**Product:** an electric core drill rig: a wet diamond core drill on an anchored stand, fed by hand.

**Who and why**
- Plumbers and heating installers who cut clean pipe holes in concrete and brick, working alone.

**Drilling**
- Supplied with a 180 mm bit, the trade size for pipe sleeves. Bits of 200 mm must also fit.
- 350 mm of floor slab in one pass.
- Bits screw onto a male 1 1/4 inch-7 UNC thread.
- 600 to 900 rpm at full load, and slower for starting a hole.
- 100 N of hand force gives at least 900 N on the bit.
- The head stays at any height while the bit is changed.
- A jammed bit puts no more than 50 N m on the stand. Drive returns without tools or new parts.

**Site**
- Held by one M14 floor anchor.
- Base within 250 x 250 mm, levelled on floors up to 20 mm out.
- At most 22 kg without the bit.
- Water from a 9 mm hose at up to 3 bar. Slurry and splashes are normal.

**Electrical**
- 220 V earthed socket, 16 A.
- Cuts off on earth leakage and stays off after a power cut.
- EN 62841-3-6 applies.

**Business**
- 3,000 a year.
- Factory cost below 350 euros, bit included.

## Design

**What a 180 mm hole asks for**

The socket allows 3,520 W. I take 2,500 W, which is 11.4 A, behind a 13 A breaker with a slow curve for the starting current. With about 70% of that reaching the spindle at 750 rpm, the torque is 1,750 W / 78.5 rad/s = 22 N m. For thrust I design for 1,500 N, well above the 900 N asked, because people lean on the handle.

A single-phase induction motor of this power weighs around 20 kg, which uses up the mass limit. A universal motor at 15,400 rpm is far lighter, but it needs gears, brushes and cooling air.

**Holding the stand down**

The thrust lifts the rig 183 mm in front of the column's axis, and the base tips about its rear levelling bolts, 161 mm behind that axis. The anchor pull is 1,500 x 344 / 93.5 = 5.5 kN at the front of the slot, 7.3 kN in the middle and 1,500 x 344 / 48.5 = 10.6 kN at the rear, before the rig's weight helps. The slot is 62 mm long, which gives 45 mm for placing. Another 22 mm at the rear would let the pull reach 19.5 kN.

The base is die-cast A380, with 5 mm walls and deep ribs below that tie the slot and the upright to the four feet. A welded base would be a dozen pieces to cut, jig and straighten each time. At 3,000 a year one casting with its upright, gussets and bosses suits the cost aim better. Four M10 bolts level it.

The column is stock 50 x 50 x 3 steel tube. Bending is 1,500 x 183 = 275 N m. At the upper pair of 11 mm bolt holes the section modulus is about 6,470 mm³, so the stress is 42 MPa. A round tube would need a key to resist the jam torque; a square one has flats for that. Sleeves inside keep the two column bolts from crushing it.

**Feeding a head that hangs out in front**

A feed screw of 5 mm pitch would need 86 turns for 430 mm. A module 2 rack and a 13-tooth pinion move 81.7 mm a turn. The middle of the long grip is 225 mm from the shaft, so 100 N gives 100 x 225.5 / 13 = 1,735 N at the rack.

The overhang costs some of this. Bit and rack forces are 147 mm apart and the guide pads 154 mm, so each end of the carriage presses on the column with 0.95 of the thrust. At a friction of 0.3, the bit gets 1,735 / (1 + 2 x 0.95 x 0.3) = 1,100 N. With the rack on the column's back the lever would be 219 mm and the bit would get about 940 N, so the rack faces the bit.

Ten acetal pads run on the painted tube. Set screws behind the side and rear pads take up the play, so I don't pay for a ground column. At 1,500 N the two upper front pads carry 1,430 N on about 580 mm² of the tube's flat face, or 2.5 MPa.

The rack doesn't hold the head by itself. A star knob therefore presses a steel pad on the column. The shaft is squared at both ends, so the feed bar fits either side.

The stroke is 430 mm down from a bit that stands on the floor, and 70 mm up. The extra height is for changing bits: the 180 mm bit is 512 mm tall and the spindle's tip rises to 541 mm. Two screw heads on the column's back end the travel; without the upper one the head would wind off.

**From 15,400 to 750 rpm**

One gear pair would need a 225-tooth wheel against an 11-tooth pinion. Even at module 1 that is 113 mm in radius, and the gear case has only 98 mm from the spindle to its mounting face. Two pairs do it: 11 to 49 teeth at module 1, then 10 to 46 at module 1.5, together 20.5 to 1. The gears are case-hardened steel in fluid grease.

A shear pin would protect the gears but needs replacing after each jam. A slip clutch recovers by itself. I put it on the countershaft, where torque is 4.6 times lower than at the spindle. The first gear turns freely between two bronze discs, squeezed by disc springs at 2,400 N. With greased friction of 0.11 and the springs' rims at 15.75 mm, it slips at 2 x 0.11 x 2,400 x 15.75 = 8.3 N m, or 38 N m at the spindle. The nut is set by measurement to 39.

A two-speed gearbox would give slow starts, but a triac regulator does so for less. Its heat sink closes a window in the motor housing, with the fins in the fan's draught.

**Water beside mains**

Water enters a ring round the spindle between two lip seals, passes a cross hole and runs down inside the bit. At 3 bar it pushes the upper seal with about 300 N, so a circlip holds that seal. A weep hole above it lets leaks out before they reach the main bearing. The bought ball valve has a 9 mm hose tail.

The mains plug trips at 10 mA of leakage and has a no-volt release. The earth wire ends on the gearbox. Drip dams surround the air inlets in the housing's roof.

**How the pieces are made**

Carriage, covers, gear case and water ring are die-cast A380 like the base, with ribs and draft, and machined only at seats and joints. Motor housing, top cover and fan are moulded in glass-filled nylon, the switch box in PC-ABS. The toothed shafts are turned and hobbed, so each needs run-out for the hob. The bit is a steel tube, cap and hub, welded, with 14 brazed segments. These are 4.5 mm wide on a 2.5 mm wall, which leaves 1 mm free on each side for water and slurry. Bearings, seals, windings, brushes, breaker, valve and plug are bought.

**Putting it together**

Rack and sleeves go on the column, and the column on the base. The carriage gets its pads, lock and pinion, meets the column from the front, and is closed by its rear cover. The spindle goes through the water ring, takes its bearing and enters the gear case from below. Countershaft and output gear drop in together, already in mesh. Grease, gasket and middle cover follow, then armature, motor housing, brushes and switch box. The finished drive is bolted to the carriage, and feed bar and bit come last.

**Against the brief**

The model that follows still has the thinner base, a feed shaft without a brake, the shorter feed bar and an uncovered breaker window. All four changes, given below, must be in it before release.

- Bits: met. A 200 mm bit clears the rack by 46 mm. The thread is 1 1/4 inch-7 UNC.
- Depth: met, 430 mm of stroke for a 350 mm slab; the bit has 452 mm of room for the core.
- Speed: 750 rpm by ratio, with the regulator for slow starts. Speed under load is to be tested.
- Feed: 1,100 N by calculation without the brake. The weight of head and bit makes up for its drag, except for the 235 N that hold a stuck core. That leaves (1,735 - 235) / 1.57 = 955 N, and a brake reserve above about 85 N misses the 900 N. The feed bar must be lengthened to cover that reserve, and brake drag and pad friction then tested together.
- Holding the head: with the lock tight, to be tested with a hand-tight knob. With it loose, missed.
- Jam torque: 39 N m as set, and the clutch drives again by itself. Staying below 50 N m isn't shown: friction of 0.15 instead of 0.11 passes it, and a clutch that runs hot or dry can reach that. The slip torque is to be tested after repeated jams.
- Anchor and base: the slot takes M14, but holding by it is missed as long as a hard-tightened anchor can overload the base. The anchor itself must be rated for the 10.6 kN. The base is about 201 x 183 mm of the 250 x 250 allowed, which is met. Levelling is met, with 28 mm of bolt travel for 20 mm.
- Mass: estimated at 18.8 kg before the thicker base and the brake, to be weighed with all four changes.
- Supply: met, 11.4 A of 16 A. Leakage cut-off and no restart: met by the bought plug.
- Water: the seals are rated for 5 bar; tightness at 3 bar is to be tested. Slurry and splashes: not shown. The breaker's window in the switch box is unsealed and needs a splash-proof cover; the housing's side inlets need a spray test.
- EN 62841-3-6: to be tested.
- Cost: not costed; every piece has to be priced against the 350 euros before release. Stock tube, adjustable pads, one gear speed and a standard breaker serve it.

All the weak spots stay open. With 15 kN on the anchor I estimate about 130 MPa in the base, and more in the rib fillets, against a yield of 160; this needs a test, and the anchor must not be tightened beyond 0.2 x 15,000 x 0.014 = 42 N m. Any spanner can pass that, so the ribs and deck at the slot must be thicker; how much has to be worked out for a hard-tightened anchor and for people who lean harder than the 136 N that already give 1,500 N, and it uses some of the 3.2 kg left. The middle of the motor pinion's teeth lies 30 mm below the middle of its bearing, so it tilts a little under load and its flanks are highly stressed. Their stress and life with that tilt have to be worked out; if they fall short, the pinion needs a second bearing below its teeth. With the lock loosened, only the user's hand and the drag of the pads hold the head. It could drop on someone, so the feed shaft needs a sprung brake that by itself holds head, bit and a stuck core, which is 191 mm across and weighs 24 kg with a 200 mm bit in a 350 mm slab; its torque has to be worked out from their weight, and it takes some feed force.

design.py (build123d, millimetres) builds the pieces and their assembly, and ends with product, the parts list, where each made piece names the folder of its shop programs. Its other words: bodies: what moves as one, the first standing still; joins: how the copies of a body hold; joints: a tree, each at 0 in the pose drawn; after: joints that move first; holds_by: the pair that keeps a setting, or hand, or load; stops: copies that meet at the end of a range; couples: gears, screws, belts and cables; springs: their two ends; cables: drawn only; order: each copy with the way it comes from, and how far; show: about six seconds of the product at work; stands: false if it is held, hung or bolted down; mounted: what a wall, door or bench holds; comes_out: pulls right out; digs: goes into the ground; yearly: how many are made in a year; spec: the ratings, loads, sizes and flows of such a product. Part 1 of 3:

FILE: design.py
"""Wet diamond core drill on a rack column stand: 220 V, 2,500 W, 750 rpm, with a 180 bit."""
import math
from functools import cache

from build123d import *


CUT = Mode.SUBTRACT
STOCK = 0.6  # on machined faces of castings
TIGHT, SLIDING = 0.012, 0.01  # off the seat of a bearing that is pressed in, and onto the seat of one that slides in
PITCH = {3: 0.5, 4: 0.7, 5: 0.8, 6: 1, 8: 1.25, 10: 1.5, 12: 1.75}

# Stand: from the column's axis on the floor
COLUMN, COLUMN_WALL, COLUMN_R, COLUMN_FOOT, COLUMN_TOP = 50, 3, 5, 9, 910
FACE = COLUMN / 2
SKIRT, DECK, UPRIGHT, BASE_WALL = 10, 43, 109, 5
FEET = [(x, y) for x in (-13, 161) for y in (-77, 77)]
FOOT_R, FOOT_POCKET, BASE_WAIST, BASE_BACK = 14.5, 33, 85, 171
ANCHOR_X, ANCHOR_LENGTH, ANCHOR_WIDTH = 90, 62, 17  # takes an M14 anchor, and keeps it 48.5 from the rear feet's axis
SLOT_WALL_X, SLOT_WALL_LENGTH, SLOT_CORE = 101, 97, (135.5, 17)  # the wall reaches back to the rear ribs; behind the slot it is cored from below: x, diameter
RIB, RIB_FOOT = 5.5, 2
REAR_TIE_Y = 15  # two ties let the rear wall share the anchor's pull
BASE_RIBS = [((15, 26), FEET[3]), ((26, 30), FEET[1]), ((55, 0), (55, 82)), ((SLOT_WALL_X, 0), (SLOT_WALL_X, 82)), ((147, 0), FEET[3]),
             ((150, REAR_TIE_Y), (BASE_BACK - 3, REAR_TIE_Y))]  # ends, on +y
COLUMN_BOLTS, UPRIGHT_BACK = (26, 98), 31.5
COLUMN_SLEEVE = (11, 16, COLUMN - 2 * COLUMN_WALL - 0.3)  # bore, outside, length: keeps the bolts from crushing the tube
HEAD_Z, FEED_DOWN, FEED_UP, FEED_LEAN = 724, 430, 70, 3
RACK_MODULE, RACK_TEETH, RACK_WIDTH, RACK_HEIGHT, RACK_PLAY = 2, 110, 20, 12, 0.3
RACK_PITCH = math.pi * RACK_MODULE
RACK_SCREWS = [(k + 0.5) * RACK_PITCH for k in (3, 11, 100, 107)]  # beyond the pinion's track, from inside the column

# Gears: module, teeth, profile shift, outside diameter
FEED_GEAR = (RACK_MODULE, 13, 0.3, 31)
MOTOR_GEAR, CLUTCH_GEAR = (1, 11, 0.4, 13.6), (1, 49, -0.4, 50.2)
COUNTER_GEAR, OUTPUT_GEAR = (1.5, 10, 0.4, 18.9), (1.5, 46, -0.4, 70.8)
BACKLASH = 0.06  # modules, off each wheel
FEED_RATIO = RACK_PITCH * FEED_GEAR[1] / 360
RACK_LENGTH, RACK_FOOT = RACK_TEETH * RACK_PITCH, HEAD_Z - 85.5 * RACK_PITCH + FEED_LEAN * FEED_RATIO

# Carriage: from the column's axis at the feed pinion's height
CARRIAGE_H, CARRIAGE_W, CARRIAGE_FRONT, BOSS_W, CARRIAGE_WALL = 98.5, 42, -43, 46, 4.5
PINION_X = -(FACE + RACK_HEIGHT + RACK_PLAY - RACK_MODULE + RACK_MODULE * (FEED_GEAR[1] / 2 + FEED_GEAR[2]))
FLANGE_FRONT, FLANGE_BACK, FLANGE_Z, FLANGE_H, FLANGE_W = -85, -69, -56.5, 65, 50
FLANGE_SCREWS = [(y, FLANGE_Z + z) for y in (-41, 41) for z in (-23, 23)]
KEY_W, KEY_H, KEY_LENGTH = 10, 8, 90  # DIN 6885 A
PAD_W, PAD_H, PAD_T, PLATE_T, PAD_Z, PAD_PLAY, PEG_D = 26, 40, 3.4, 4, 77, 0.05, 5
PAD_SCREW_Z, ADJUSTER_Z, PAD_SCREW_SEAT = 87.5, 66.5, 38.8
PEGS = [(-7.5, -14), (7.5, 14)]
DOG_D, DOG_SEAT, REAR_ADJUSTER_Y = 4.2, 2, 14  # the adjusters' dogs bear on the floors of blind holes; two behind each rear pad take the drilling torque
SIDE_DOGS, REAR_DOGS = [(0, ADJUSTER_Z - PAD_Z)], [(0, -REAR_ADJUSTER_Y), (0, REAR_ADJUSTER_Y)]
PAD_SCREW_HOLE = (5.5, PAD_SCREW_Z - PAD_Z)  # diameter, y: a side plate slides on the pad screw's tip
REAR_ADJUSTERS = [(y, z) for z in (-PAD_Z, PAD_Z) for y in (-REAR_ADJUSTER_Y, REAR_ADJUSTER_Y)]
PAD_BACK = FACE + PAD_PLAY + PAD_T
PLATE_BACK = PAD_BACK + PLATE_T
FRONT_PAD_W, FRONT_PAD_Y, FRONT_PEG_Z, FRONT_PEG_D = 9, 17, 13, 4
LOCK_Z, LOCK_BOSS = 41, 52
LOCK_PAD, LOCK_SLOT = (50, 19.4, 6), 20
COVER_SCREWS = [(y, z) for y in (-37.5, 37.5) for z in (-91, 91)]
COVER_SEAT, COVER_WAIST, COVER_HUMP = 42, 41, 50
COVER_END = 7  # the cover's end walls meet the stop screws
HANDLE_Z, HANDLE_ANGLE, HANDLE_LEG, HANDLE_LENGTH, HANDLE_FOOT, HANDLE_SCREWS = -12, 40, 17, 91, 4.5, (31.5, -2)
HANDLE_FEET, HANDLE_W, HANDLE_ROOM, HANDLE_FLARE = 80, 128, 100, (17, 54)  # the loop widens between these, for four fingers
HANDLE_TOP, HANDLE_BOTTOM = 15, -8.5
STOP_Y, STOP_D = 14, 10  # screw heads on the column's back end the stroke; without the upper one the head winds off
STOPS = (HEAD_Z - FEED_DOWN - CARRIAGE_H - STOP_D / 2, HEAD_Z + FEED_UP + CARRIAGE_H + STOP_D / 2)
FEED_BEARING_Y, SQUARE, SQUARE_Y, FEED_END, FEED_TEETH_W = 35.5, 13, 70, 88, 22
HUB_D, HUB_LENGTH, HUB_SQUARE, HUB_SOCKET, HUB_BAR, HUB_SCREW = 30, 73, 13.2, 19, 57, 9  # the grips pass the levelling bolts by 25
BAR_D, BAR_LENGTH, BAR_THREAD, BAR_DROP, GRIP_LENGTH, GRIP_D = 13, 203, 28, 188, 75, 30
KNOB_D, KNOB_HUB, KNOB_TOP, LOCK_BOLT = 50, -12, 11, 40

# Gearbox: from the spindle's axis at the case's joint face
SPINDLE_X, JOINT_Z, MOTOR_X = -183, 715, 23
CASE_FLOOR, CASE_BOTTOM, NECK_BOTTOM = -82, -86, -112
GASKET_SHEET, GASKET = 0.6, 0.5  # as cut, and as the screws squeeze it
CASE_TOP = [(-43, 22), (-39, 45), (MOTOR_X, 63.5), (63, 51.6), (87, 50.8)]  # corners of the plan at the joint,
CASE_KNEE = [(-42.3, 22), (-30.5, 46.5), (MOTOR_X, 62.8), (63, 51), (77, 50.5)]  # below the screws
CASE_LOW = [(-40.5, 22), (-28, 44), (20, 57), (63, 50), (74, 49.6)]  # and at the bottom
CASE_ROOM = [(-39, 18), (-21, 45.9), (MOTOR_X, 59.3), (63, 47.4), (73.5, 47)]
CASE_SCREWS = [(-33.5, -37.5), (80, 31), (-33.5, 37.5), (80, -31)]  # the first two pass dowel sleeves
RING_SCREWS = [(x, y) for x in (-25, 25) for y in (-34, 34)]
MOUNT_X, MOUNT_DZ = FLANGE_FRONT - SPINDLE_X, HEAD_Z - JOINT_Z
FIRST_SPAN = MOTOR_GEAR[0] * (MOTOR_GEAR[1] + CLUTCH_GEAR[1]) / 2
SECOND_SPAN = COUNTER_GEAR[0] * (COUNTER_GEAR[1] + OUTPUT_GEAR[1]) / 2
COUNTER_X = (SECOND_SPAN**2 - FIRST_SPAN**2 + MOTOR_X**2) / (2 * MOTOR_X)
COUNTER = (COUNTER_X, math.sqrt(SECOND_SPAN**2 - COUNTER_X**2))
MAIN_BEARING_Z, SPINDLE_SEAL_D, TOP_POCKET = -110, 50, 8.3
COUNTER_BEARING_Z, CLUTCH_BEARING_Z, CLUTCH_POCKET = -80, 11.5, 7.3
LID_TOP, LID_RING, LID_WELL, LID_SEAT, MOTOR_Z = 16, 23, 15, 7.5, 30
OIL_SEAL_Z, MOTOR_BEARING_Z, PINION_HOLE = 11, 16.5, 16
CREEP_GROOVE = (37.5, MOTOR_BEARING_Z + 5.5, 2)  # diameter, z, width: its O-ring keeps the drive bearing from creeping when hot
REGISTER_D, REGISTER_H = 104, 3  # centres the motor housing on the drive bearing
CASE_THREAD, DOWEL_DEPTH, DOWEL_SLIDING = 14, 4, 8.03
EARTH_SCREW = (MOTOR_X + 44, 0, 22)
RING_FLANGE, RING_LENGTH, NOSE_D, WATER_Z, VALVE_ANGLE, VALVE_R, VALVE_STEM = 13, 40, 66.5, -21, -25, 44, 9.5
UPPER_SEAL, LOWER_SEAL, LEAD_IN, PORT_D = (50, -12), (48, -37), 0.5, 6
RING_BORES = [(52, UPPER_SEAL[1] + 7), UPPER_SEAL, (49.2, LOWER_SEAL[1] + 8), LOWER_SEAL]  # diameter, floor: each seal passes groove and port freely
SEAL_GROOVE = (55, RING_BORES[0][1], 2.15)  # DIN 472 52 holds the upper seal against 300 N of water
G14, G14_PITCH = 13.157, 1.337  # G1/4 port
THREAD, THREAD_PITCH = 31.75, 25.4 / 7  # 1 1/4 inch-7 UNC
SPINDLE_TIP, SPINDLE_THREAD, COLLAR_Z, FLATS, FLATS_TOP, WATER_BORE = -244, -205, -179, 30, -154, 10
OUTPUT_Z, OUTPUT_W, OUTPUT_BORE, GEAR_KEY, GEAR_KEY_LENGTH, KEYWAY = -59, 22, 22, 6, 20, 6.01
CLUTCH_D, CLUTCH_W, CLUTCH_FLAT, PRESSURE_T, FRICTION_T, FRICTION_BORE, DISC_D, DISC_H, SUPPORT_T = 38, 13, 5, 3.8, 1, 12.2, 31.5, 1.8, 1.2
CLUTCH_BORE = 12.04  # ground to pass over the M12 thread
CLUTCH_GEAR_Z = -15  # close under the drive bearing
CLUTCH_Z, DISC_Z = CLUTCH_GEAR_Z - FRICTION_T - PRESSURE_T, CLUTCH_GEAR_Z + CLUTCH_W + FRICTION_T + PRESSURE_T
COUNTER_TEETH, MOTOR_TEETH = (-60, CLUTCH_Z - DISC_H - SUPPORT_T), (CLUTCH_GEAR_Z - 0.5, CLUTCH_GEAR_Z + CLUTCH_W + 0.5)

# Motor: from its axis at the housing's foot
BARREL = [(0, 59, 61.5, 36), (55, 56.5, 60, 35.5), (103, 52.5, 57.7, 35), (170, 44.5, 53.5, 34)]  # z, half length, half width, panel
HOUSING_H, HOUSING_WALL, EAR_H, TOP_COVER_H = BARREL[-1][0], 3, 25, 7
MOTOR_SCREWS = [(x, y) for x in (-41.5, 41.5) for y in (-41.5, 41.5)]
TOP_SCREWS = [(x, y) for x in (-20.5, 20.5) for y in (-22, 22)]
VENTS, BRUSH_Z, BRUSH_SEAT, HOLDER_D = (-28, -21, 21, 28), 145, 55.5, 25
FAN_Z, BAFFLE_Z, STATOR_Z, STACK, STATOR_D, STATOR_SCREW_X, REAR_BEARING_Z = 1, 19, 40, 60, 90, 38.3, 157
BAFFLE_PLAN, CUP_SEAT, HOLDER_SCREWS = (58.3, 61, 35.8), 33.4, [(0, -29.5), (0, 29.5)]
COMMUTATOR_D, BRUSH_W, BRUSH_END, CONTACT_Z, CONTACT_T, FAN_HUB, FAN_BORE = 36, 15, 36, 49, 0.8, 15, 17.92
SPRING_LENGTH = CONTACT_Z - BRUSH_END
SINK_X, SINK_Z, SINK_W, SINK_H, SINK_T, FIN_H = 56, 62, 46, 50, 2.5, 9.5  # the triac's heat sink closes a window behind the box, its fins in the fan's draught
SINK_SCREWS, TRIAC_Z = [(-19.5, -15), (19.5, -15)], -11  # from the sink's middle
LEAD_HOLE = (-13, 28.5)
BOX_X, BOX_Z, BOX_W, BOX_H, BOX_DEPTH, BOX_WALL = 59, 82, 69, 124, 35, 2.5
BOX_SCREWS = [(y, z) for y in (-28, 28) for z in (-55.5, 55.5)]
BREAKER_Z, DIAL_Z, GLAND_Z, DIAL_X = 13.5, -41, -37, 17  # from the middle of the box's rim
BREAKER_H = 78
BOARD, BOARD_X, BOARD_Z, BOARD_SCREWS = (39, 84, 1.6), 24.5, -3, (-14, 37)
TERMINALS = {name: (7.5 * (k - 2), -36) for k, name in enumerate(("motor", "live", "neutral", "return", "earth"))}
WIRE_PADS = {"A1": (-15.5, -26.5), "A2": (-8.5, -26.5)}
LEAD_PADS = {"gate": (13.5, -24), "track": (6, 0), "wiper": (6, 7)}
VOLTS, WATTS = 220, 2500
PLUG_H, PLUG_AT = 42, (42, 150)  # on the floor behind the column

# Bit: from its cutting face
BIT_D, SEGMENTS, SEGMENT, TUBE_D, TUBE_WALL, BIT_TOP, CAP_T = 180, 14, (24, 4.5, 10), 178, 2.5, 459, 7
HEX, HEX_Z, BIT_HUB_H, SPIGOT_D = 41, 11, 53, 30
CAP_RIM, CAP_D = 4, 173.6  # the cap's step centres it in the bored tube
TUBE_LENGTH, TUBE_SEAT = BIT_TOP - CAP_RIM - SEGMENT[2], 5
BIT_SEAT = JOINT_Z + SPINDLE_TIP - BIT_TOP

# Turned outlines: (diameter, z)
FEED_HALF = [(FEED_GEAR[3], FEED_TEETH_W / 2), (20, FEED_TEETH_W / 2), (20, FEED_BEARING_Y), (17.01, FEED_BEARING_Y), (17.01, 48), (16.8, 49), (16.8, FEED_END - 1), (14.8, FEED_END)]
FEED_GROOVE = (16.2, FEED_BEARING_Y + 10, 1.1)  # diameter, z, width
SPINDLE_NOSE = [(26, SPINDLE_TIP), (THREAD, SPINDLE_TIP + 3), (THREAD, COLLAR_Z), (39, COLLAR_Z), (39, COLLAR_Z + 3)]
SPINDLE_RELIEF = (26, SPINDLE_THREAD, 7)
SPINDLE_TAIL = [(35, COLLAR_Z + 3), (35, MAIN_BEARING_Z - 2), (33.8, MAIN_BEARING_Z), (30.01, MAIN_BEARING_Z), (30.01, CASE_BOTTOM + 2), (27, CASE_BOTTOM + 7), (27, OUTPUT_Z), (21.98, OUTPUT_Z),
                (21.98, OUTPUT_Z + OUTPUT_W + 3), (17, OUTPUT_Z + OUTPUT_W + 3), (17, GASKET - 0.8), (13, GASKET - 0.8), (13, GASKET), (10.01, GASKET), (10.01, 8), (9, 8.5)]
MAIN_GROOVE, SPINDLE_GROOVE = (28.6, MAIN_BEARING_Z + 13, 1.6), (21, OUTPUT_Z + OUTPUT_W + 0.15, 1.3)
COUNTER_LOW = [(9, COUNTER_BEARING_Z), (10.01, COUNTER_BEARING_Z + 0.5), (10.01, -72), (12, -72), (12, COUNTER_TEETH[0]), *[(COUNTER_GEAR[3], z) for z in COUNTER_TEETH]]
COUNTER_HIGH = [(12, COUNTER_TEETH[1]), (12, CLUTCH_BEARING_Z - 0.5), (11, CLUTCH_BEARING_Z), (8.008, CLUTCH_BEARING_Z), (8.008, CLUTCH_BEARING_Z + 6.5), (7, CLUTCH_BEARING_Z + 7)]
FAN_TOP = MOTOR_Z + FAN_Z + FAN_HUB
ARMATURE_LOW = [(MOTOR_GEAR[3], MOTOR_TEETH[0]), (MOTOR_GEAR[3], OIL_SEAL_Z - 2), (15.01, OIL_SEAL_Z), (15.01, MOTOR_BEARING_Z + 11), (18, MOTOR_BEARING_Z + 11), (18, FAN_TOP), (21, FAN_TOP), (21, 53)]
HOB_RELIEF = [(MOTOR_GEAR[3], MOTOR_TEETH[1]), (9.2, 1), (9.2, 4), (MOTOR_GEAR[3], 8.5)]  # just under the roots; it rises again with the hob
ARMATURE_HIGH = [(17.03, 53), (17.03, 186), (14, MOTOR_Z + REAR_BEARING_Z), (10.01, MOTOR_Z + REAR_BEARING_Z), (10.01, 195.5), (9, 196)]
BAR_END = [(BAR_D, BAR_LENGTH / 2), (12, BAR_LENGTH / 2), (12, BAR_LENGTH / 2 + BAR_THREAD - 1.5), (9, BAR_LENGTH / 2 + BAR_THREAD)]
BAR_RELIEF = (9.5, BAR_LENGTH / 2, 4)
CAP_STEP = [(CAP_D - 1, 0), (CAP_D - 0.06, 0.5), (CAP_D - 0.06, CAP_T - CAP_RIM)]
BIT_HUB_LOW = [(SPIGOT_D - 1, -CAP_T), (SPIGOT_D - 0.04, -CAP_T + 0.5), (SPIGOT_D - 0.04, 0), (40, 0), (40, HEX_Z - 1), (48, HEX_Z + 1)]
BIT_HUB_HIGH = [(48, BIT_HUB_H - 5), (36, BIT_HUB_H)]
BIT_HUB_BORE, BIT_RELIEF, BIT_WATER = 28.2, (32.5, BIT_SEAT + 1, 6), 16


def slope(degrees):
    return math.tan(math.radians(degrees))


def peg(d, z0, z1, draft=0, mode=Mode.ADD):
    """A round boss or hole along z, d across at z0, that narrows by the draft toward z1."""
    h, plane = abs(z1 - z0), Plane((0, 0, z0), x_dir=(1, 0, 0), z_dir=(0, 0, z1 - z0))
    add(Solid.make_cone(d / 2, d / 2 - h * slope(draft), h, plane) if draft else Solid.make_cylinder(d / 2, h, plane), mode=mode)


def slab(x, y, z, mode=Mode.ADD):
    """A block between two x, two y and two z."""
    add(Solid.make_box(x[1] - x[0], y[1] - y[0], z[1] - z[0], Plane((x[0], y[0], z[0]))), mode=mode)


def drafted(sketch, h, angle, mode=Mode.ADD):
    """Extrudes a level sketch up or down by h, with true planes and cones as its drafted sides."""
    for face in sketch.faces():
        solid = Solid.extrude(face, (0, 0, h))
        sides = solid.faces().filter_by(lambda f: abs(f.normal_at().Z) < 0.5)
        add(solid.draft(sides, Plane(face.center(), z_dir=(0, 0, h)), angle), mode=mode)


def tapped(d, top, depth):
    """A blind thread down from top; the core hole is drilled three pitches deeper."""
    peg(d, top, top - depth, mode=CUT)
    peg(round(d - PITCH[d], 1), top, top - depth - 3 * PITCH[d], mode=CUT)


def groove(d, z, width):
    add(ring(d, d + 20, width).moved(Pos(0, 0, z)), mode=CUT)


def facing(x=0, y=0, z=0, way=(1, 0, 0)):
    """A place whose z points that way, and whose y is up."""
    return Plane((x, y, z), x_dir=Vector(0, 0, 1).cross(Vector(way)), z_dir=way).location


def turned(outline, bore=0):
    with BuildPart() as p:
        with BuildSketch(Plane.XZ):
            Polygon((bore / 2, outline[0][1]), *[(d / 2, z) for d, z in outline], (bore / 2, outline[-1][1]), align=None)
        revolve(axis=Axis.Z)
    return p.part


def ring(bore, outside, h):
    return turned([(outside, 0), (outside, h)], bore)


def both_ends(half):
    return [(d, -z) for d, z in reversed(half)] + half


def plan(half, radii=()):
    """An outline that is symmetric about x, from its corners on +y; radii round them in turn."""
    with BuildSketch() as s:
        Polygon(*[(x, -y) for x, y in half], *reversed(half), align=None)
        for (x, y), r in zip(half, radii):
            if r:
                fillet([v for v in s.vertices() if math.dist((v.X, abs(v.Y)), (x, y)) < 0.01], r)
    return s.sketch


def teeth(module, count, shift, outside):
    """An involute wheel at 20 degrees, with a tooth on +x."""
    base, root = module * count / 2 * math.cos(math.radians(20)), module * (count / 2 - 1.25 + shift)
    involute = lambda a: math.tan(a) - a
    half = lambda r: (math.pi / 2 + 2 * shift * slope(20) - BACKLASH) / count + involute(math.radians(20)) - involute(math.acos(min(base / r, 1)))
    at = lambda r, a: (r * math.cos(a), r * math.sin(a))
    radii = [root + (outside / 2 - root) * k / 6 for k in range(7)]
    with BuildSketch() as s:
        with BuildLine():
            for k in range(count):
                a, step = 2 * math.pi * k / count, 2 * math.pi / count
                rise, fall = ([at(r, a + side * half(r)) for r in radii] for side in (-1, 1))
                Spline(rise)
                ThreePointArc(rise[-1], at(radii[-1], a), fall[-1])
                Spline(fall[::-1])
                ThreePointArc(fall[0], at(root, a + step / 2), at(root, a + step - half(root)))
        make_face()
    return s.sketch


def gaps(gear, z0, z1):
    """Cuts a gear's teeth into the blank between two heights."""
    with BuildSketch(Plane.XY.offset(z0)) as s:
        Circle(gear[3] / 2 + 1)
        add(teeth(*gear[:3], gear[3] + 0.02), mode=CUT)
    extrude(s.sketch, z1 - z0, dir=(0, 0, 1), mode=CUT)


# ---------------------------------------------------------------- Stand
def base_plan(inset=0):
    (front, y), (back, _) = FEET[1], FEET[3]
    with BuildSketch() as s:
        with BuildLine():
            x0, x1, w = front - FOOT_R + 2 + inset, back + FOOT_R + 1 - inset, y + FOOT_R + 2 - inset
            Line((x0, w), (x0, -w))
            ThreePointArc((x0, -w), ((front + back) / 2, inset - BASE_WAIST), (x1, -w))
            ThreePointArc((x1, -w), (BASE_BACK - inset, 0), (x1, w))
            ThreePointArc((x1, w), ((front + back) / 2, BASE_WAIST - inset), (x0, w))
        make_face()
        fillet(s.vertices(), FOOT_R - 2 - inset)
    return s.sketch


def upright_back(z):
    return UPRIGHT_BACK - abs(z - DECK + 2) * slope(0.6)


def column_seat():
    with BuildPart() as p:
        with BuildSketch():
            add(plan([(-100, FACE + 0.3 + 125 * slope(1)), (FACE, FACE + 0.3)]))
        extrude(amount=200, both=True)
    return p.part

def base_ribs():
    """The wall round the anchor's slot, and the ribs that lead its pull to the gussets and the feet"""
    with BuildSketch() as s:
        for a, b in BASE_RIBS:
            SlotCenterPoint((Vector(a) + Vector(b)) / 2, b, RIB)
        mirror(about=Plane.XZ)
        with Locations((SLOT_WALL_X, 0)):
            SlotOverall(SLOT_WALL_LENGTH, ANCHOR_WIDTH + 2 + 2 * RIB)
    return s.sketch

@cache
def base_casting():
    with BuildPart() as p:
        drafted(base_plan().moved(Pos(0, 0, SKIRT)), DECK - SKIRT, 1.5)
        fillet(p.edges().group_by(Axis.Z)[-1], 2.5)
        with BuildPart(mode=Mode.PRIVATE) as upright:  # cheeks round the column, and two splayed gussets
            drafted(plan([(-25, 31.5), (39, 31.5), (90, 58.2), (92.5, 53.2), (40, 25.7), (28, 25.7)], (0, 8, 0, 0, 4)).moved(Pos(0, 0, DECK - 1)), UPRIGHT - DECK + 1, 1)
            with BuildSketch(Plane.XZ):
                Polygon((-30, 0), (105.4, 0), (41, UPRIGHT), (27, UPRIGHT), (-30, 77), align=None)
            extrude(amount=60, both=True, mode=Mode.INTERSECT)
            slab((-30, 100), (-65, 65), (DECK - 2, DECK))  # they blend into the deck
            fillet([e for e in upright.edges(Select.NEW) if abs(e.center().Z - DECK) < 0.01], 2)
            with Locations(Pos(-22, 0, DECK) * Rot(0, 1, 0)):
                slab((-20, 0), (-70, 70), (-5, 70), CUT)
        add(upright.part)
        loft([plan([(50, 28), (BASE_BACK - 1.5, 28)]).moved(Pos(0, 0, RIB_FOOT)), plan([(FACE + 7, 64), (BASE_BACK - 1, 64)]).moved(Pos(0, 0, SKIRT))])  # the ribs are deepest at the slot
        with BuildSketch(Plane.XY.offset(RIB_FOOT), mode=Mode.PRIVATE) as pockets:  # ribbed underside
            add(base_plan(BASE_WALL))
            add([plan([(-30, 30), (FACE + 4, 30)]), base_ribs()], mode=CUT)
            with Locations(*FEET):
                Circle(FOOT_R - 2.5, mode=CUT)
            fillet(pockets.vertices(), 2)
        drafted(pockets.sketch, DECK - RIB_FOOT - BASE_WALL, 1, CUT)
        with BuildSketch(Plane.XZ):  # the wall that the column is bolted to
            Polygon((FACE, SKIRT), (upright_back(SKIRT), SKIRT), (UPRIGHT_BACK, DECK - 2), (upright_back(UPRIGHT), UPRIGHT), (FACE, UPRIGHT), align=None)
        extrude(amount=FACE + 4.5, both=True)
        with BuildSketch(Plane.XY.offset(RIB_FOOT)):
            with Locations((ANCHOR_X, 0)):
                SlotOverall(ANCHOR_LENGTH + 1.5, ANCHOR_WIDTH + 1.5)
        extrude(amount=DECK - RIB_FOOT + 1, taper=1, mode=CUT)
        with Locations((SLOT_CORE[0], 0)):
            peg(SLOT_CORE[1], RIB_FOOT, DECK - BASE_WALL, 1, CUT)
        with Locations(*FEET):
            peg(2 * FOOT_R - 5, SKIRT, 0, 3)
            peg(19, 0, FOOT_POCKET + 1.5, 1, CUT)
            peg(13.5, FOOT_POCKET + 1.5, FOOT_POCKET, 5)
            peg(8.3, FOOT_POCKET, DECK, 1.5, CUT)
        add(column_seat(), mode=CUT)
    return p.part


def make_base():
    with BuildPart() as p:
        add(base_casting())
        with Locations(*FEET):
            peg(10, FOOT_POCKET, DECK, mode=CUT)
        with Locations(*[facing(z=z) for z in COLUMN_BOLTS]):
            peg(11, FACE, UPRIGHT_BACK, mode=CUT)
    return p.part


def make_column():
    with BuildPart() as p:
        with BuildSketch(Plane.XY.offset(COLUMN_FOOT)):
            RectangleRounded(COLUMN, COLUMN, COLUMN_R)
            RectangleRounded(COLUMN - 2 * COLUMN_WALL, COLUMN - 2 * COLUMN_WALL, COLUMN_R - COLUMN_WALL, mode=CUT)
        extrude(amount=COLUMN_TOP - COLUMN_FOOT)
        with Locations(*[facing(z=z) for z in COLUMN_BOLTS]):
            peg(11, -FACE, FACE, mode=CUT)
        with Locations(*[facing(z=RACK_FOOT + z) for z in RACK_SCREWS]):
            peg(6.6, -FACE, 0, mode=CUT)
            peg(11, 0, FACE, mode=CUT)  # for screw and key
        with Locations(*[facing(0, STOP_Y, z) for z in STOPS]):
            peg(6, 0, FACE, mode=CUT)
    return p.part


def make_column_sleeve():
    return ring(*COLUMN_SLEEVE)


def make_rack():
    """Along x, teeth up."""
    floor = (RACK_PITCH / 2 + BACKLASH * RACK_MODULE) / 2 - 1.25 * RACK_MODULE * slope(20)
    with BuildPart() as p:
        slab((0, RACK_LENGTH), (-RACK_WIDTH / 2, RACK_WIDTH / 2), (0, RACK_HEIGHT))
        with BuildSketch(Plane.XZ):
            with Locations(*[((k + 0.5) * RACK_PITCH, RACK_HEIGHT - 2.25 * RACK_MODULE) for k in range(RACK_TEETH)]):
                Polygon((-floor, 0), (floor, 0), (floor + 5 * slope(20), 5), (-floor - 5 * slope(20), 5), align=None)
        extrude(amount=RACK_WIDTH, both=True, mode=CUT)
        with Locations(*[(x, 0) for x in RACK_SCREWS]):
            peg(6, 0, RACK_HEIGHT, mode=CUT)
    return p.part


# ---------------------------------------------------------------- Carriage
@cache
def carriage_room():
    """The channel for column, rack, pinion and pads"""
    inside = CARRIAGE_W - CARRIAGE_WALL
    with BuildPart() as p:
        extrude(plan([(-39.5, 16), (-30, 27), (-11, inside - 0.3), (80, inside + 1.5)], (2, 4, 4)), 160, both=True)
        with BuildSketch(Plane.XZ):  # hollows the pinion's boss and the corners above it
            Polygon((80, -15), (-30, -13), (-28, -5), (-28, 5), (-34, 15), (-44, 20), (-52, 20.5), (-52, 22), (-26, 44), (80, 46), align=None)
        extrude(amount=inside + 2, both=True)
        extrude(plan([(-39.5, 16), (-25.7, inside), (80, inside + 2)]).moved(Pos(0, 0, 30)), 130)
        extrude(plan([(-60, inside - 1.3), (80, inside + 1.5)]), 160, both=True, mode=Mode.INTERSECT)
        with BuildSketch(Plane.YZ.offset(-35)):
            with Locations((0, -7)):
                RectangleRounded(33, 36, 3)
        extrude(amount=-30, taper=1.5)
        with BuildSketch(Plane.YZ.offset(-35)):
            with Locations((0, -90.3)):
                SlotOverall(23, 6)
        extrude(amount=-19, taper=2)
        with BuildSketch(Plane.YZ.offset(-36)):  # ribs behind the pad plates
            for z, h in ((ADJUSTER_Z, 10), (101, 38)):
                with GridLocations(2 * PLATE_BACK + 20.4, 2 * z, 2, 2):
                    Rectangle(20, h)
        extrude(amount=116, taper=0.6, mode=CUT)
        with BuildSketch(Plane.YZ.offset(-45)):  # ribs that cradle the lock pad
            with Locations(*[(-FACE - 10.5, LOCK_Z + side * (LOCK_SLOT / 2 + 2)) for side in (-1, 1)]):
                Rectangle(20, 4.4)
        extrude(amount=45 + FACE + 2, taper=0.6, mode=CUT)
        with BuildSketch(Plane.YZ.offset(-45)):  # and end its seat
            with Locations((-FACE - 5, LOCK_Z)):
                Rectangle(6, LOCK_SLOT + 4)
        extrude(amount=45 - FACE - 0.6, taper=1.5, mode=CUT)
        with BuildSketch(Plane.YZ.offset(-40)):  # ribs under the front pads
            with GridLocations(2 * FRONT_PAD_Y + 8, 2 * PAD_Z, 2, 2), GridLocations(1, FRONT_PEG_Z, 1, 3):
                Rectangle(18, 7)
        extrude(amount=40 - PAD_BACK, taper=1.5, mode=CUT)
        with Locations(*[facing(0, y, z + dz) for y in (-FRONT_PAD_Y, FRONT_PAD_Y) for z in (-PAD_Z, PAD_Z) for dz in (-FRONT_PEG_Z, FRONT_PEG_Z)]):
            peg(FRONT_PEG_D, -PAD_BACK, -PAD_BACK - 5)
    return p.part


def flange_cells(ribs):
    """The pockets of a mounting flange, between its rim, its four screw bosses and these ribs (y, z, width, height)"""
    with BuildSketch() as s:
        Rectangle(2 * FLANGE_W - 7, FLANGE_H - 7)
        for y, z, w, h in ribs:
            with Locations((y, z), (-y, -z)):
                Rectangle(w, h, mode=CUT)
        fillet(s.vertices(), 2)
        with Locations(*[(y * 1.1, (z - FLANGE_Z) * 1.17) for y, z in FLANGE_SCREWS]):
            RectangleRounded(23, 23, 7, mode=CUT)
    return s.sketch


@cache
def flange_room():
    """Cores out the flange and the neck behind it"""
    with BuildPart() as p:  # along z from the flange's face
        drafted(flange_cells([(0, 0, 41, 80), (0, 6.5, 110, 4)]), FLANGE_FRONT - FLANGE_BACK + 3, 2)
        with BuildSketch(mode=Mode.PRIVATE) as s:
            RectangleRounded(34, FLANGE_H - 7, 3)
        drafted(s.sketch, FLANGE_FRONT - CARRIAGE_FRONT - 1, 1.5)
        with Locations(*[(y, z - FLANGE_Z) for y, z in FLANGE_SCREWS]):
            peg(8.5, 0, FLANGE_FRONT - FLANGE_BACK - 2.5, 1.5)
        slab((-60, 60), (-40, 40), (0, 60))
    return facing(FLANGE_FRONT - 1.5, 0, FLANGE_Z, (-1, 0, 0)) * p.part


@cache
def carriage_casting():
    low, high, h = FLANGE_Z - FLANGE_H / 2 - 0.9, FLANGE_Z + FLANGE_H / 2 + 0.9, CARRIAGE_H + 0.4
    with BuildPart() as p:
        with BuildSketch(Plane.XZ):  # channel
            Polygon((CARRIAGE_FRONT - 1, -h), (FACE + 1.3, -h), (FACE + 1.3, h), (CARRIAGE_FRONT - 1, h), align=None)
        extrude(amount=CARRIAGE_W, taper=1)
        for corner, way in (([(-28, -CARRIAGE_W)], 1), ([(-33, -30), (-12, -CARRIAGE_W)], -1)):
            with BuildSketch():
                Polygon((-50, -7), (-50, -50), (corner[-1][0], -50), *corner[::-1], align=None)
            extrude(amount=way * 110, mode=CUT)
        with BuildSketch(Plane.XZ):  # neck
            Polygon((-75, -91.5), (FLANGE_BACK, -91.5), (-42, -h), (-30, -h), (-30, 0), (FLANGE_BACK - 1, 0), (FLANGE_BACK - 1, high - 3), (-75, high - 3), align=None)
        extrude(amount=20, taper=1)
        with BuildSketch(Plane.XZ):  # flange
            Polygon((FLANGE_FRONT - 1.5, low), (FLANGE_BACK + 0.9, low), (FLANGE_BACK + 0.9, high), (FLANGE_FRONT - 1.5, high), align=None)
        extrude(amount=FLANGE_W, taper=1)
        with BuildPart(mode=Mode.PRIVATE) as ribs:
            with BuildSketch(Plane.XZ):
                Polygon((-72, FLANGE_Z - 2.5), (-10, FLANGE_Z - 2.5), (-10, FLANGE_Z + 2.5), (-72, FLANGE_Z + 2.5), align=None)
                Polygon((-75, -91.5), (FLANGE_BACK, -91.5), (-42, -h), (-10, -h), (-10, 5 - h), (-42, 5 - h), (FLANGE_BACK, -86.5), (-75, -86.5), align=None)
            extrude(amount=FLANGE_W, taper=1)
            extrude(plan([(-80, FLANGE_W), (FLANGE_BACK, FLANGE_W), (-9, CARRIAGE_W - 0.5)]), -110, mode=Mode.INTERSECT)
        add(ribs.part)
        with BuildPart(mode=Mode.PRIVATE) as boss:  # pinion boss, which runs out into the side
            with BuildSketch(Plane.XZ) as s:
                Polygon((-72.5, -26), (-69, -26), (-68, -15), (-64, -15), (-49, -26), (-3, -8), (-27, 49), (-72.5, 10), align=None)
                fillet(s.vertices().filter_by(lambda v: v.X < -72 and v.Y > 0), 23)
                fillet(s.vertices().filter_by(lambda v: abs(v.X + 49) < 0.1), 23)
            extrude(amount=BOSS_W, taper=1)
            with Locations(facing(PINION_X, way=(0, -1, 0))):
                add(turned([(120, 0), (120, 39), (88, CARRIAGE_W - 0.3), (43, BOSS_W)]), mode=Mode.INTERSECT)
        add(boss.part)
        with Locations(facing(PINION_X, way=(0, -1, 0))):
            peg(33.2, BOSS_W, 0, 0.7, CUT)
            peg(34.3, BOSS_W, FEED_BEARING_Y + STOCK, 1.5, CUT)
        with Locations(*[(0, 0, z) for _, z in FLANGE_SCREWS[:2]]):  # flat seats for the screw heads
            slab((FLANGE_BACK, FLANGE_BACK + 1), (-FLANGE_W, -34), (-6.6, 6.6), CUT)
        mirror(about=Plane.XZ)
        with Locations(facing(z=LOCK_Z, way=(0, -1, 0))):
            peg(18, CARRIAGE_W - 1, LOCK_BOSS, 5)
            peg(8.3, LOCK_BOSS, FACE + 10, 1.5, CUT)
        add([carriage_room(), flange_room()], mode=CUT)
    return p.part


SIDES = [(0, -1, 0), (0, 1, 0)]


def make_carriage():
    with BuildPart() as p:
        add(carriage_casting())
        slab((FACE, 40), (-60, 60), (-110, 110), CUT)
        slab((-100, FLANGE_FRONT), (-60, 60), (-110, 0), CUT)
        slab((-100, FLANGE_FRONT + KEY_H / 2 + 0.2), (-60, 60), (FLANGE_Z - KEY_W / 2, FLANGE_Z + KEY_W / 2), CUT)
        with Locations(*[facing(0, y, z) for y, z in FLANGE_SCREWS]):
            peg(9, FLANGE_FRONT, FLANGE_BACK + 0.5, mode=CUT)
        with Locations(*[facing(0, y, z) for y, z in COVER_SCREWS]):
            tapped(5, FACE, 15)
        for way in SIDES:
            with Locations(facing(PINION_X, way=way)):
                peg(35 - TIGHT, FEED_BEARING_Y, BOSS_W, mode=CUT)
            with Locations(*[facing(z=s * ADJUSTER_Z, way=way) for s in (-1, 1)]):
                peg(6, FACE, CARRIAGE_W, mode=CUT)
            with Locations(*[facing(z=s * PAD_SCREW_Z, way=way) for s in (-1, 1)]):
                peg(5, FACE, CARRIAGE_W, mode=CUT)
                peg(9, PAD_SCREW_SEAT, CARRIAGE_W, mode=CUT)
        with Locations(facing(z=LOCK_Z, way=SIDES[0])):
            peg(10, FACE, LOCK_BOSS, mode=CUT)
    return p.part


def cover_profile(drop):
    with BuildPart() as p:
        with BuildSketch(Plane.YZ) as s:
            half = [(110, COVER_SEAT), (85.6 - 0.7 * drop, COVER_SEAT), (83.5 - 0.7 * drop, COVER_HUMP), (70, COVER_HUMP), (25, COVER_WAIST)]
            Polygon((-110, 0), (110, 0), *[(y, z - drop) for y, z in half], *[(-y, z - drop) for y, z in reversed(half)], align=None)
            fillet(s.vertices().filter_by(lambda v: abs(abs(v.X) - 25) < 0.1), 100)
        extrude(amount=60, both=True)
    return p.part


@cache
def cover_casting():
    """Its z is the carriage's x, and its y is up."""
    with BuildPart() as p:
        with BuildSketch(Plane.XY.offset(FACE)):
            RectangleRounded(2 * CARRIAGE_W + 0.8, 2 * CARRIAGE_H, 3)
        extrude(amount=COVER_HUMP - FACE, taper=1)
        add(cover_profile(0), mode=Mode.INTERSECT)
        with BuildPart(mode=CUT):  # pockets between the ribs and bosses
            with BuildSketch(Plane.XY.offset(FACE), mode=Mode.PRIVATE) as s:
                Rectangle(76, 2 * (CARRIAGE_H - COVER_END))
                with Locations((0, LOCK_Z), (0, -LOCK_Z)):
                    Rectangle(80, 3.5, mode=CUT)
                fillet(s.vertices(), 2)
                with Locations((0, PAD_Z), (0, -PAD_Z)):
                    Rectangle(80, 3.5, mode=CUT)
                with Locations(*REAR_ADJUSTERS):
                    Circle(6, mode=CUT)
                with Locations(*[(y * 1.05, z * 1.03) for y, z in COVER_SCREWS]):
                    RectangleRounded(14, 15, 4.5, mode=CUT)
            drafted(s.sketch, 22, 1.5)
            add(cover_profile(CARRIAGE_WALL), mode=Mode.INTERSECT)
        with BuildSketch(Plane.XZ):  # way for the column
            Polygon((-27, FACE - 1), (27, FACE - 1), (26.5, FACE + 1), (-26.5, FACE + 1), align=None)
        extrude(amount=110, both=True, mode=CUT)
        with BuildSketch(Plane.XY.offset(FACE)):  # room for the pads
            with Locations((0, PAD_Z), (0, -PAD_Z)):
                Rectangle(PAD_H + 3, PAD_W + 3)
        extrude(amount=PLATE_BACK + 1 - FACE, taper=3, mode=CUT)
        with Locations(*COVER_SCREWS):
            peg(5.2, FACE, COVER_SEAT, 1.5, CUT)
        with Locations(*REAR_ADJUSTERS):
            peg(4.8, PLATE_BACK, COVER_HUMP, 1.5, CUT)
    return p.part


def make_carriage_cover():
    with BuildPart() as p:
        add(cover_casting())
        with Locations(*COVER_SCREWS):
            peg(5.5, FACE, COVER_SEAT, mode=CUT)
        with Locations(*[(s * HANDLE_SCREWS[0], HANDLE_SCREWS[1]) for s in (-1, 1)]):
            peg(6.6, FACE, COVER_SEAT, mode=CUT)
        with Locations(*REAR_ADJUSTERS):
            peg(6, FACE, COVER_HUMP, mode=CUT)
    return p.part


def pad(width, pegs, d, length):
    with BuildPart() as p:
        with BuildSketch():
            RectangleRounded(width, PAD_H, 2)
        extrude(amount=-PAD_T, taper=2)
        with Locations(*pegs):
            peg(d + 0.08, 0, length)
    return p.part


def make_guide_pad():
    return pad(PAD_W, PEGS, PEG_D, PLATE_T - 0.2)


def make_front_pad():
    return pad(FRONT_PAD_W, [(0, -FRONT_PEG_Z), (0, FRONT_PEG_Z)], FRONT_PEG_D, 4.5)


def backing(dogs):
    with BuildPart() as p:
        with BuildSketch():
            RectangleRounded(PAD_W, PAD_H, 2)
            with Locations(*PEGS):
                Circle(PEG_D / 2, mode=CUT)
        extrude(amount=PLATE_T)
        with Locations(*dogs):
            peg(DOG_D, PLATE_T, PLATE_T - DOG_SEAT, mode=CUT)
    return p.part


def make_pad_plate():
    with BuildPart() as p:
        add(backing(SIDE_DOGS))
        with Locations((0, PAD_SCREW_HOLE[1])):
            peg(PAD_SCREW_HOLE[0], 0, PLATE_T, mode=CUT)
    return p.part


def make_rear_plate():
    return backing(REAR_DOGS)


def make_lock_pad():
    with BuildPart() as p:
        with BuildSketch():
            RectangleRounded(*LOCK_PAD[:2], 2)
        extrude(amount=LOCK_PAD[2])
    return p.part


def make_star_knob():
    """Moulded over the lock bolt, whose head stands on z = 0."""
    with BuildPart() as p:
        with BuildSketch(Plane.XY.offset(4)) as s:
            Circle(KNOB_D / 2 + 0.5)
            with PolarLocations(38, 5, 90):
                Circle(20, mode=CUT)
            fillet(s.vertices(), 4.2)
        drafted(s.sketch, KNOB_TOP - 4, 3)
        drafted(s.sketch, -7, 3)
        fillet(p.edges().group_by(Axis.Z)[-1], 3)
        peg(24, -3, KNOB_HUB, 8)
        add(hex_bolt(10, LOCK_BOLT), mode=CUT)
    return p.part


def handle_loop(inset):
    (start, end), feet, wide, leg = HANDLE_FLARE, HANDLE_FEET / 2, HANDLE_W / 2, HANDLE_LEG
    with BuildSketch() as s:
        add(plan([(-30, feet), (start, feet), (end, wide), (HANDLE_LENGTH, wide)], (0, 10, 26, 24)))
        add(plan([(-40, feet - leg), (start + 3, feet - leg), (end + 3, HANDLE_ROOM / 2), (HANDLE_LENGTH - 20, HANDLE_ROOM / 2)], (0, 25, 12, 8)), mode=CUT)
        if inset:
            offset(amount=-inset)
    return s.sketch


def handle_room():
    """Cores the loop out from below, between ribs that the fingers lie on"""
    depth = HANDLE_TOP - HANDLE_BOTTOM - 3
    with BuildPart() as p:
        drafted(handle_loop(3).moved(Pos(0, 0, HANDLE_BOTTOM)), depth, 1)
        fillet([e for e in p.edges().group_by(Axis.Z)[-1] if e.center().X > -20], 3)
        with BuildSketch(Plane.XY.offset(HANDLE_BOTTOM + depth)):
            with Locations((HANDLE_LENGTH - 10, 0)), GridLocations(1, 12, 1, 8):
                Rectangle(20, 2.3)
        extrude(amount=-depth, taper=0.6, mode=CUT)
        with Locations(Rot(0, HANDLE_ANGLE, 0)):
            slab((-70, HANDLE_FOOT), (-50, 50), (-60, 60), CUT)
    return p.part


def handle_blank():
    """A loop in the xy plane, which leans up from the cover; the feet meet at the origin."""
    with BuildPart() as p:
        drafted(handle_loop(0), HANDLE_TOP, 1.5)
        drafted(handle_loop(0), HANDLE_BOTTOM, 1.5)
        fillet([e for e in p.edges().group_by(Axis.Z)[-1] if e.center().X > -25], 6)
        fillet([e for e in p.edges().group_by(Axis.Z)[0] if e.center().X > -25], 1.5)
        add(handle_room(), mode=CUT)
        with Locations(Rot(0, HANDLE_ANGLE, 0)):
            slab((-60, 0), (-50, 50), (-60, 60), CUT)
            slab((-60, 60), (-50, 50), (-60, 0), CUT)
    return p.part


def make_carry_handle():
    with BuildPart() as p:
        add(handle_blank())
        with Locations(*[Rot(0, HANDLE_ANGLE, 0) * facing(0, s * HANDLE_SCREWS[0], HANDLE_SCREWS[1] - HANDLE_Z) for s in (-1, 1)]):
            peg(6.6, 0, HANDLE_FOOT, mode=CUT)
    return p.part


def make_feed_pinion():
    with BuildPart() as p:
        add(turned(both_ends(FEED_HALF)))
        gaps(FEED_GEAR, -FEED_TEETH_W / 2, FEED_TEETH_W / 2)
        for end in (Rot(0, 0, 0), Rot(180, 0, 0)):
            with Locations(end):
                groove(*FEED_GROOVE)  # DIN 471 17
                with PolarLocations(SQUARE / 2, 4):
                    slab((0, 5), (-10, 10), (SQUARE_Y, FEED_END), CUT)
    return p.part


def make_feed_hub():
    with BuildPart() as p:
        peg(HUB_D, 0, HUB_LENGTH)
        chamfer(p.edges().filter_by(GeomType.CIRCLE), 1)
        peg(HUB_SQUARE, 0, HUB_SOCKET + 2, mode=CUT)
        with BuildSketch():
            Rectangle(HUB_SQUARE, HUB_SQUARE)
        extrude(amount=HUB_SOCKET, mode=CUT)
        peg(8, HUB_BAR, HUB_LENGTH, mode=CUT)
        with Locations(facing(z=HUB_BAR, way=(0, 1, 0))):
            peg(BAR_D + 0.2, -HUB_D, HUB_D, mode=CUT)
        with Locations(facing(z=HUB_SCREW)):
            peg(6, 0, HUB_D, mode=CUT)
    return p.part

def make_feed_bar():
    with BuildPart() as p:
        add(turned(both_ends(BAR_END)))
        with Locations(Rot(0, 0, 0), Rot(180, 0, 0)):
            groove(*BAR_RELIEF)
    return p.part


def grip_blank():
    with BuildPart() as p:
        with BuildSketch(Plane.XZ):
            with BuildLine():
                Polyline((0, GRIP_LENGTH), (0, 0), (9, 0), (GRIP_D / 2, GRIP_LENGTH - GRIP_D / 2))
                RadiusArc((GRIP_D / 2, GRIP_LENGTH - GRIP_D / 2), (0, GRIP_LENGTH), -GRIP_D / 2)
            make_face()
        revolve(axis=Axis.Z)
        peg(10, 0, GRIP_LENGTH - 10, 0.6, CUT)
    return p.part


def make_grip():
    with BuildPart() as p:
        add(grip_blank())
        peg(12, 0, BAR_THREAD + 3, mode=CUT)
        peg(10.2, 0, BAR_THREAD + 9, mode=CUT)
    return p.part

# ---------------------------------------------------------------- Gearbox
def case_plan(corners, inset, z):
    with BuildSketch() as s:
        add(plan(corners, (12, 9, 60, 30, 5)))
        if inset:
            offset(amount=-inset)
    return s.sketch.moved(Pos(0, 0, z))


def neck_plan(inset, z):
    with BuildSketch() as s:
        add(plan([(-39.8, 21.5), (-28, 43), (28.5, 44.5), (46.5, 18)], (8, 7, 12, 30)))
        if inset:
            offset(amount=-inset)
    return s.sketch.moved(Pos(0, 0, z))


def neck_cells(bore, z):
    """What is cored out between a round wall, the neck's outside and the ring screws"""
    with BuildSketch() as s:
        add(plan([(-36, 20.5), (-25.8, 39.2), (26.5, 40.6), (42.7, 17)], (4, 0, 0, 26)))
        Circle(bore / 2, mode=CUT)
        for x, y in RING_SCREWS:
            with Locations(Pos(x, y) * Rot(0, 0, math.degrees(math.atan2(2 * y, x))) * Pos(10, 0)):
                SlotCenterToCenter(20, 12, mode=CUT)
        Rectangle(5, 100, mode=CUT)
    return s.sketch.moved(Pos(0, 0, z))


def case_room(grow=0):
    low = [(-36.5, 16), (-21.5, 41.5), (20, 53), (63, 46), (70.3, 45.7)]
    with BuildPart() as p:
        loft([case_plan(CASE_ROOM, -grow, STOCK), case_plan(CASE_ROOM, 0.8 - grow, -38), case_plan(low, -grow, CASE_FLOOR)], ruled=True)
    return p.part


def rear_cells():
    """The cored pockets beside the rear screws."""
    with BuildSketch() as s:
        for y, length in ((-42, 10), (0, 48), (42, 10)):
            with Locations((80.3, y)):
                RectangleRounded(6, length, 2)
    return s.sketch


@cache
def mount_room():
    """Cores out the mounting pad round its keyway and screws"""
    with BuildPart() as p:  # along z from the pad's face
        drafted(flange_cells([(0, 0, 110, 16), (14, 0, 3, 80)]), -21, 2)
        with BuildSketch(mode=Mode.PRIVATE) as s:
            with GridLocations(30.5, 1, 3, 1):
                SlotOverall(27.5, KEY_W - 1)
        drafted(s.sketch, -21, 2)
        with Locations(*[(y, z - FLANGE_Z) for y, z in FLANGE_SCREWS]):
            peg(6.6, 0, -21, 1)
    return facing(MOUNT_X + STOCK, 0, FLANGE_Z + MOUNT_DZ) * p.part


@cache
def case_casting():
    with BuildPart() as p:
        loft([case_plan(CASE_TOP, 0, STOCK), case_plan(CASE_TOP, 0.4, -16), case_plan(CASE_KNEE, 0, -30), case_plan(CASE_LOW, 0, CASE_BOTTOM)], ruled=True)
        with BuildSketch(Plane.YZ.offset(66)):  # mounting pad
            with Locations((0, FLANGE_Z + MOUNT_DZ)):
                RectangleRounded(2 * FLANGE_W + 1.2, FLANGE_H + 1.2, 3)
        extrude(amount=MOUNT_X + STOCK - 66, taper=1)
        drafted(neck_plan(0, CASE_BOTTOM), NECK_BOTTOM - STOCK - CASE_BOTTOM, 1)
        with BuildPart():  # gusset behind the neck
            drafted(plan([(44.5, 2.5), (61, 2.5)]).moved(Pos(0, 0, CASE_BOTTOM)), -16, 2)
            with Locations(Pos(60, 0, CASE_BOTTOM) * Rot(0, -45, 0)):
                slab((-30, 10), (-5, 5), (-20, 0), CUT)
        add([case_room(), mount_room()], mode=CUT)
        for cell, depth in zip(rear_cells().faces().sort_by(Axis.Y), (18.5, 13, 18.5)):
            drafted(cell.moved(Pos(0, 0, STOCK)), -depth, 2, CUT)
        drafted(neck_cells(61.5, NECK_BOTTOM - STOCK), CASE_BOTTOM - NECK_BOTTOM + STOCK, 1.3, CUT)
        with Locations(COUNTER):
            peg(33, CASE_FLOOR, COUNTER_BEARING_Z + 8, 3)
            peg(25.2, COUNTER_BEARING_Z + 8, COUNTER_BEARING_Z + STOCK, 2, CUT)
            peg(21, COUNTER_BEARING_Z + 1, CASE_FLOOR - 0.5, 5, CUT)
        for at, depth in zip(CASE_SCREWS, (24, 15, 24, 15)):
            with Locations(at):
                peg(4.9, STOCK, -depth, 1, CUT)
        with Locations(*RING_SCREWS):
            peg(4.9, NECK_BOTTOM - STOCK, NECK_BOTTOM + 23, 1, CUT)
        peg(54.2, NECK_BOTTOM - STOCK, MAIN_BEARING_Z + 13 - STOCK, 1.5, CUT)
        peg(SPINDLE_SEAL_D - 0.6, MAIN_BEARING_Z + 12, CASE_BOTTOM - STOCK, 1.5, CUT)
        peg(39, CASE_BOTTOM - 1, CASE_FLOOR, 3, CUT)
    return p.part


def make_gear_case():
    with BuildPart() as p:
        add(case_casting())
        slab((-60, 110), (-70, 70), (0, 5), CUT)
        slab((-60, 110), (-70, 70), (NECK_BOTTOM - 5, NECK_BOTTOM), CUT)
        slab((MOUNT_X, 110), (-70, 70), (-100, 0), CUT)
        with Locations(facing(MOUNT_X, 0, FLANGE_Z + MOUNT_DZ)):
            add(make_mount_key(), mode=CUT)
        peg(55 - TIGHT, NECK_BOTTOM, MAIN_BEARING_Z + 13, mode=CUT)
        peg(SPINDLE_SEAL_D, NECK_BOTTOM, CASE_BOTTOM, mode=CUT)
        with Locations(COUNTER):
            peg(26 + SLIDING, COUNTER_BEARING_Z, COUNTER_BEARING_Z + 8, mode=CUT)
        with Locations(*CASE_SCREWS):
            tapped(6, 0, CASE_THREAD)
        with Locations(*CASE_SCREWS[:2]):
            peg(8, 0, -DOWEL_DEPTH, mode=CUT)
        with Locations(*[Pos(x, y, NECK_BOTTOM) * Rot(180, 0, 0) for x, y in RING_SCREWS]):
            tapped(6, 0, 14)
        with Locations(*[facing(0, y, z + MOUNT_DZ) for y, z in FLANGE_SCREWS]):
            tapped(8, MOUNT_X, 16)
    return p.part


def make_gasket():
    with BuildPart() as p:
        with BuildSketch():
            add(case_plan(CASE_TOP, 0, 0))
            add(case_plan(CASE_ROOM, 0.5, 0), mode=CUT)
            with Locations(*CASE_SCREWS):
                Circle(4.05, mode=CUT)
        extrude(amount=GASKET_SHEET)
    return p.part
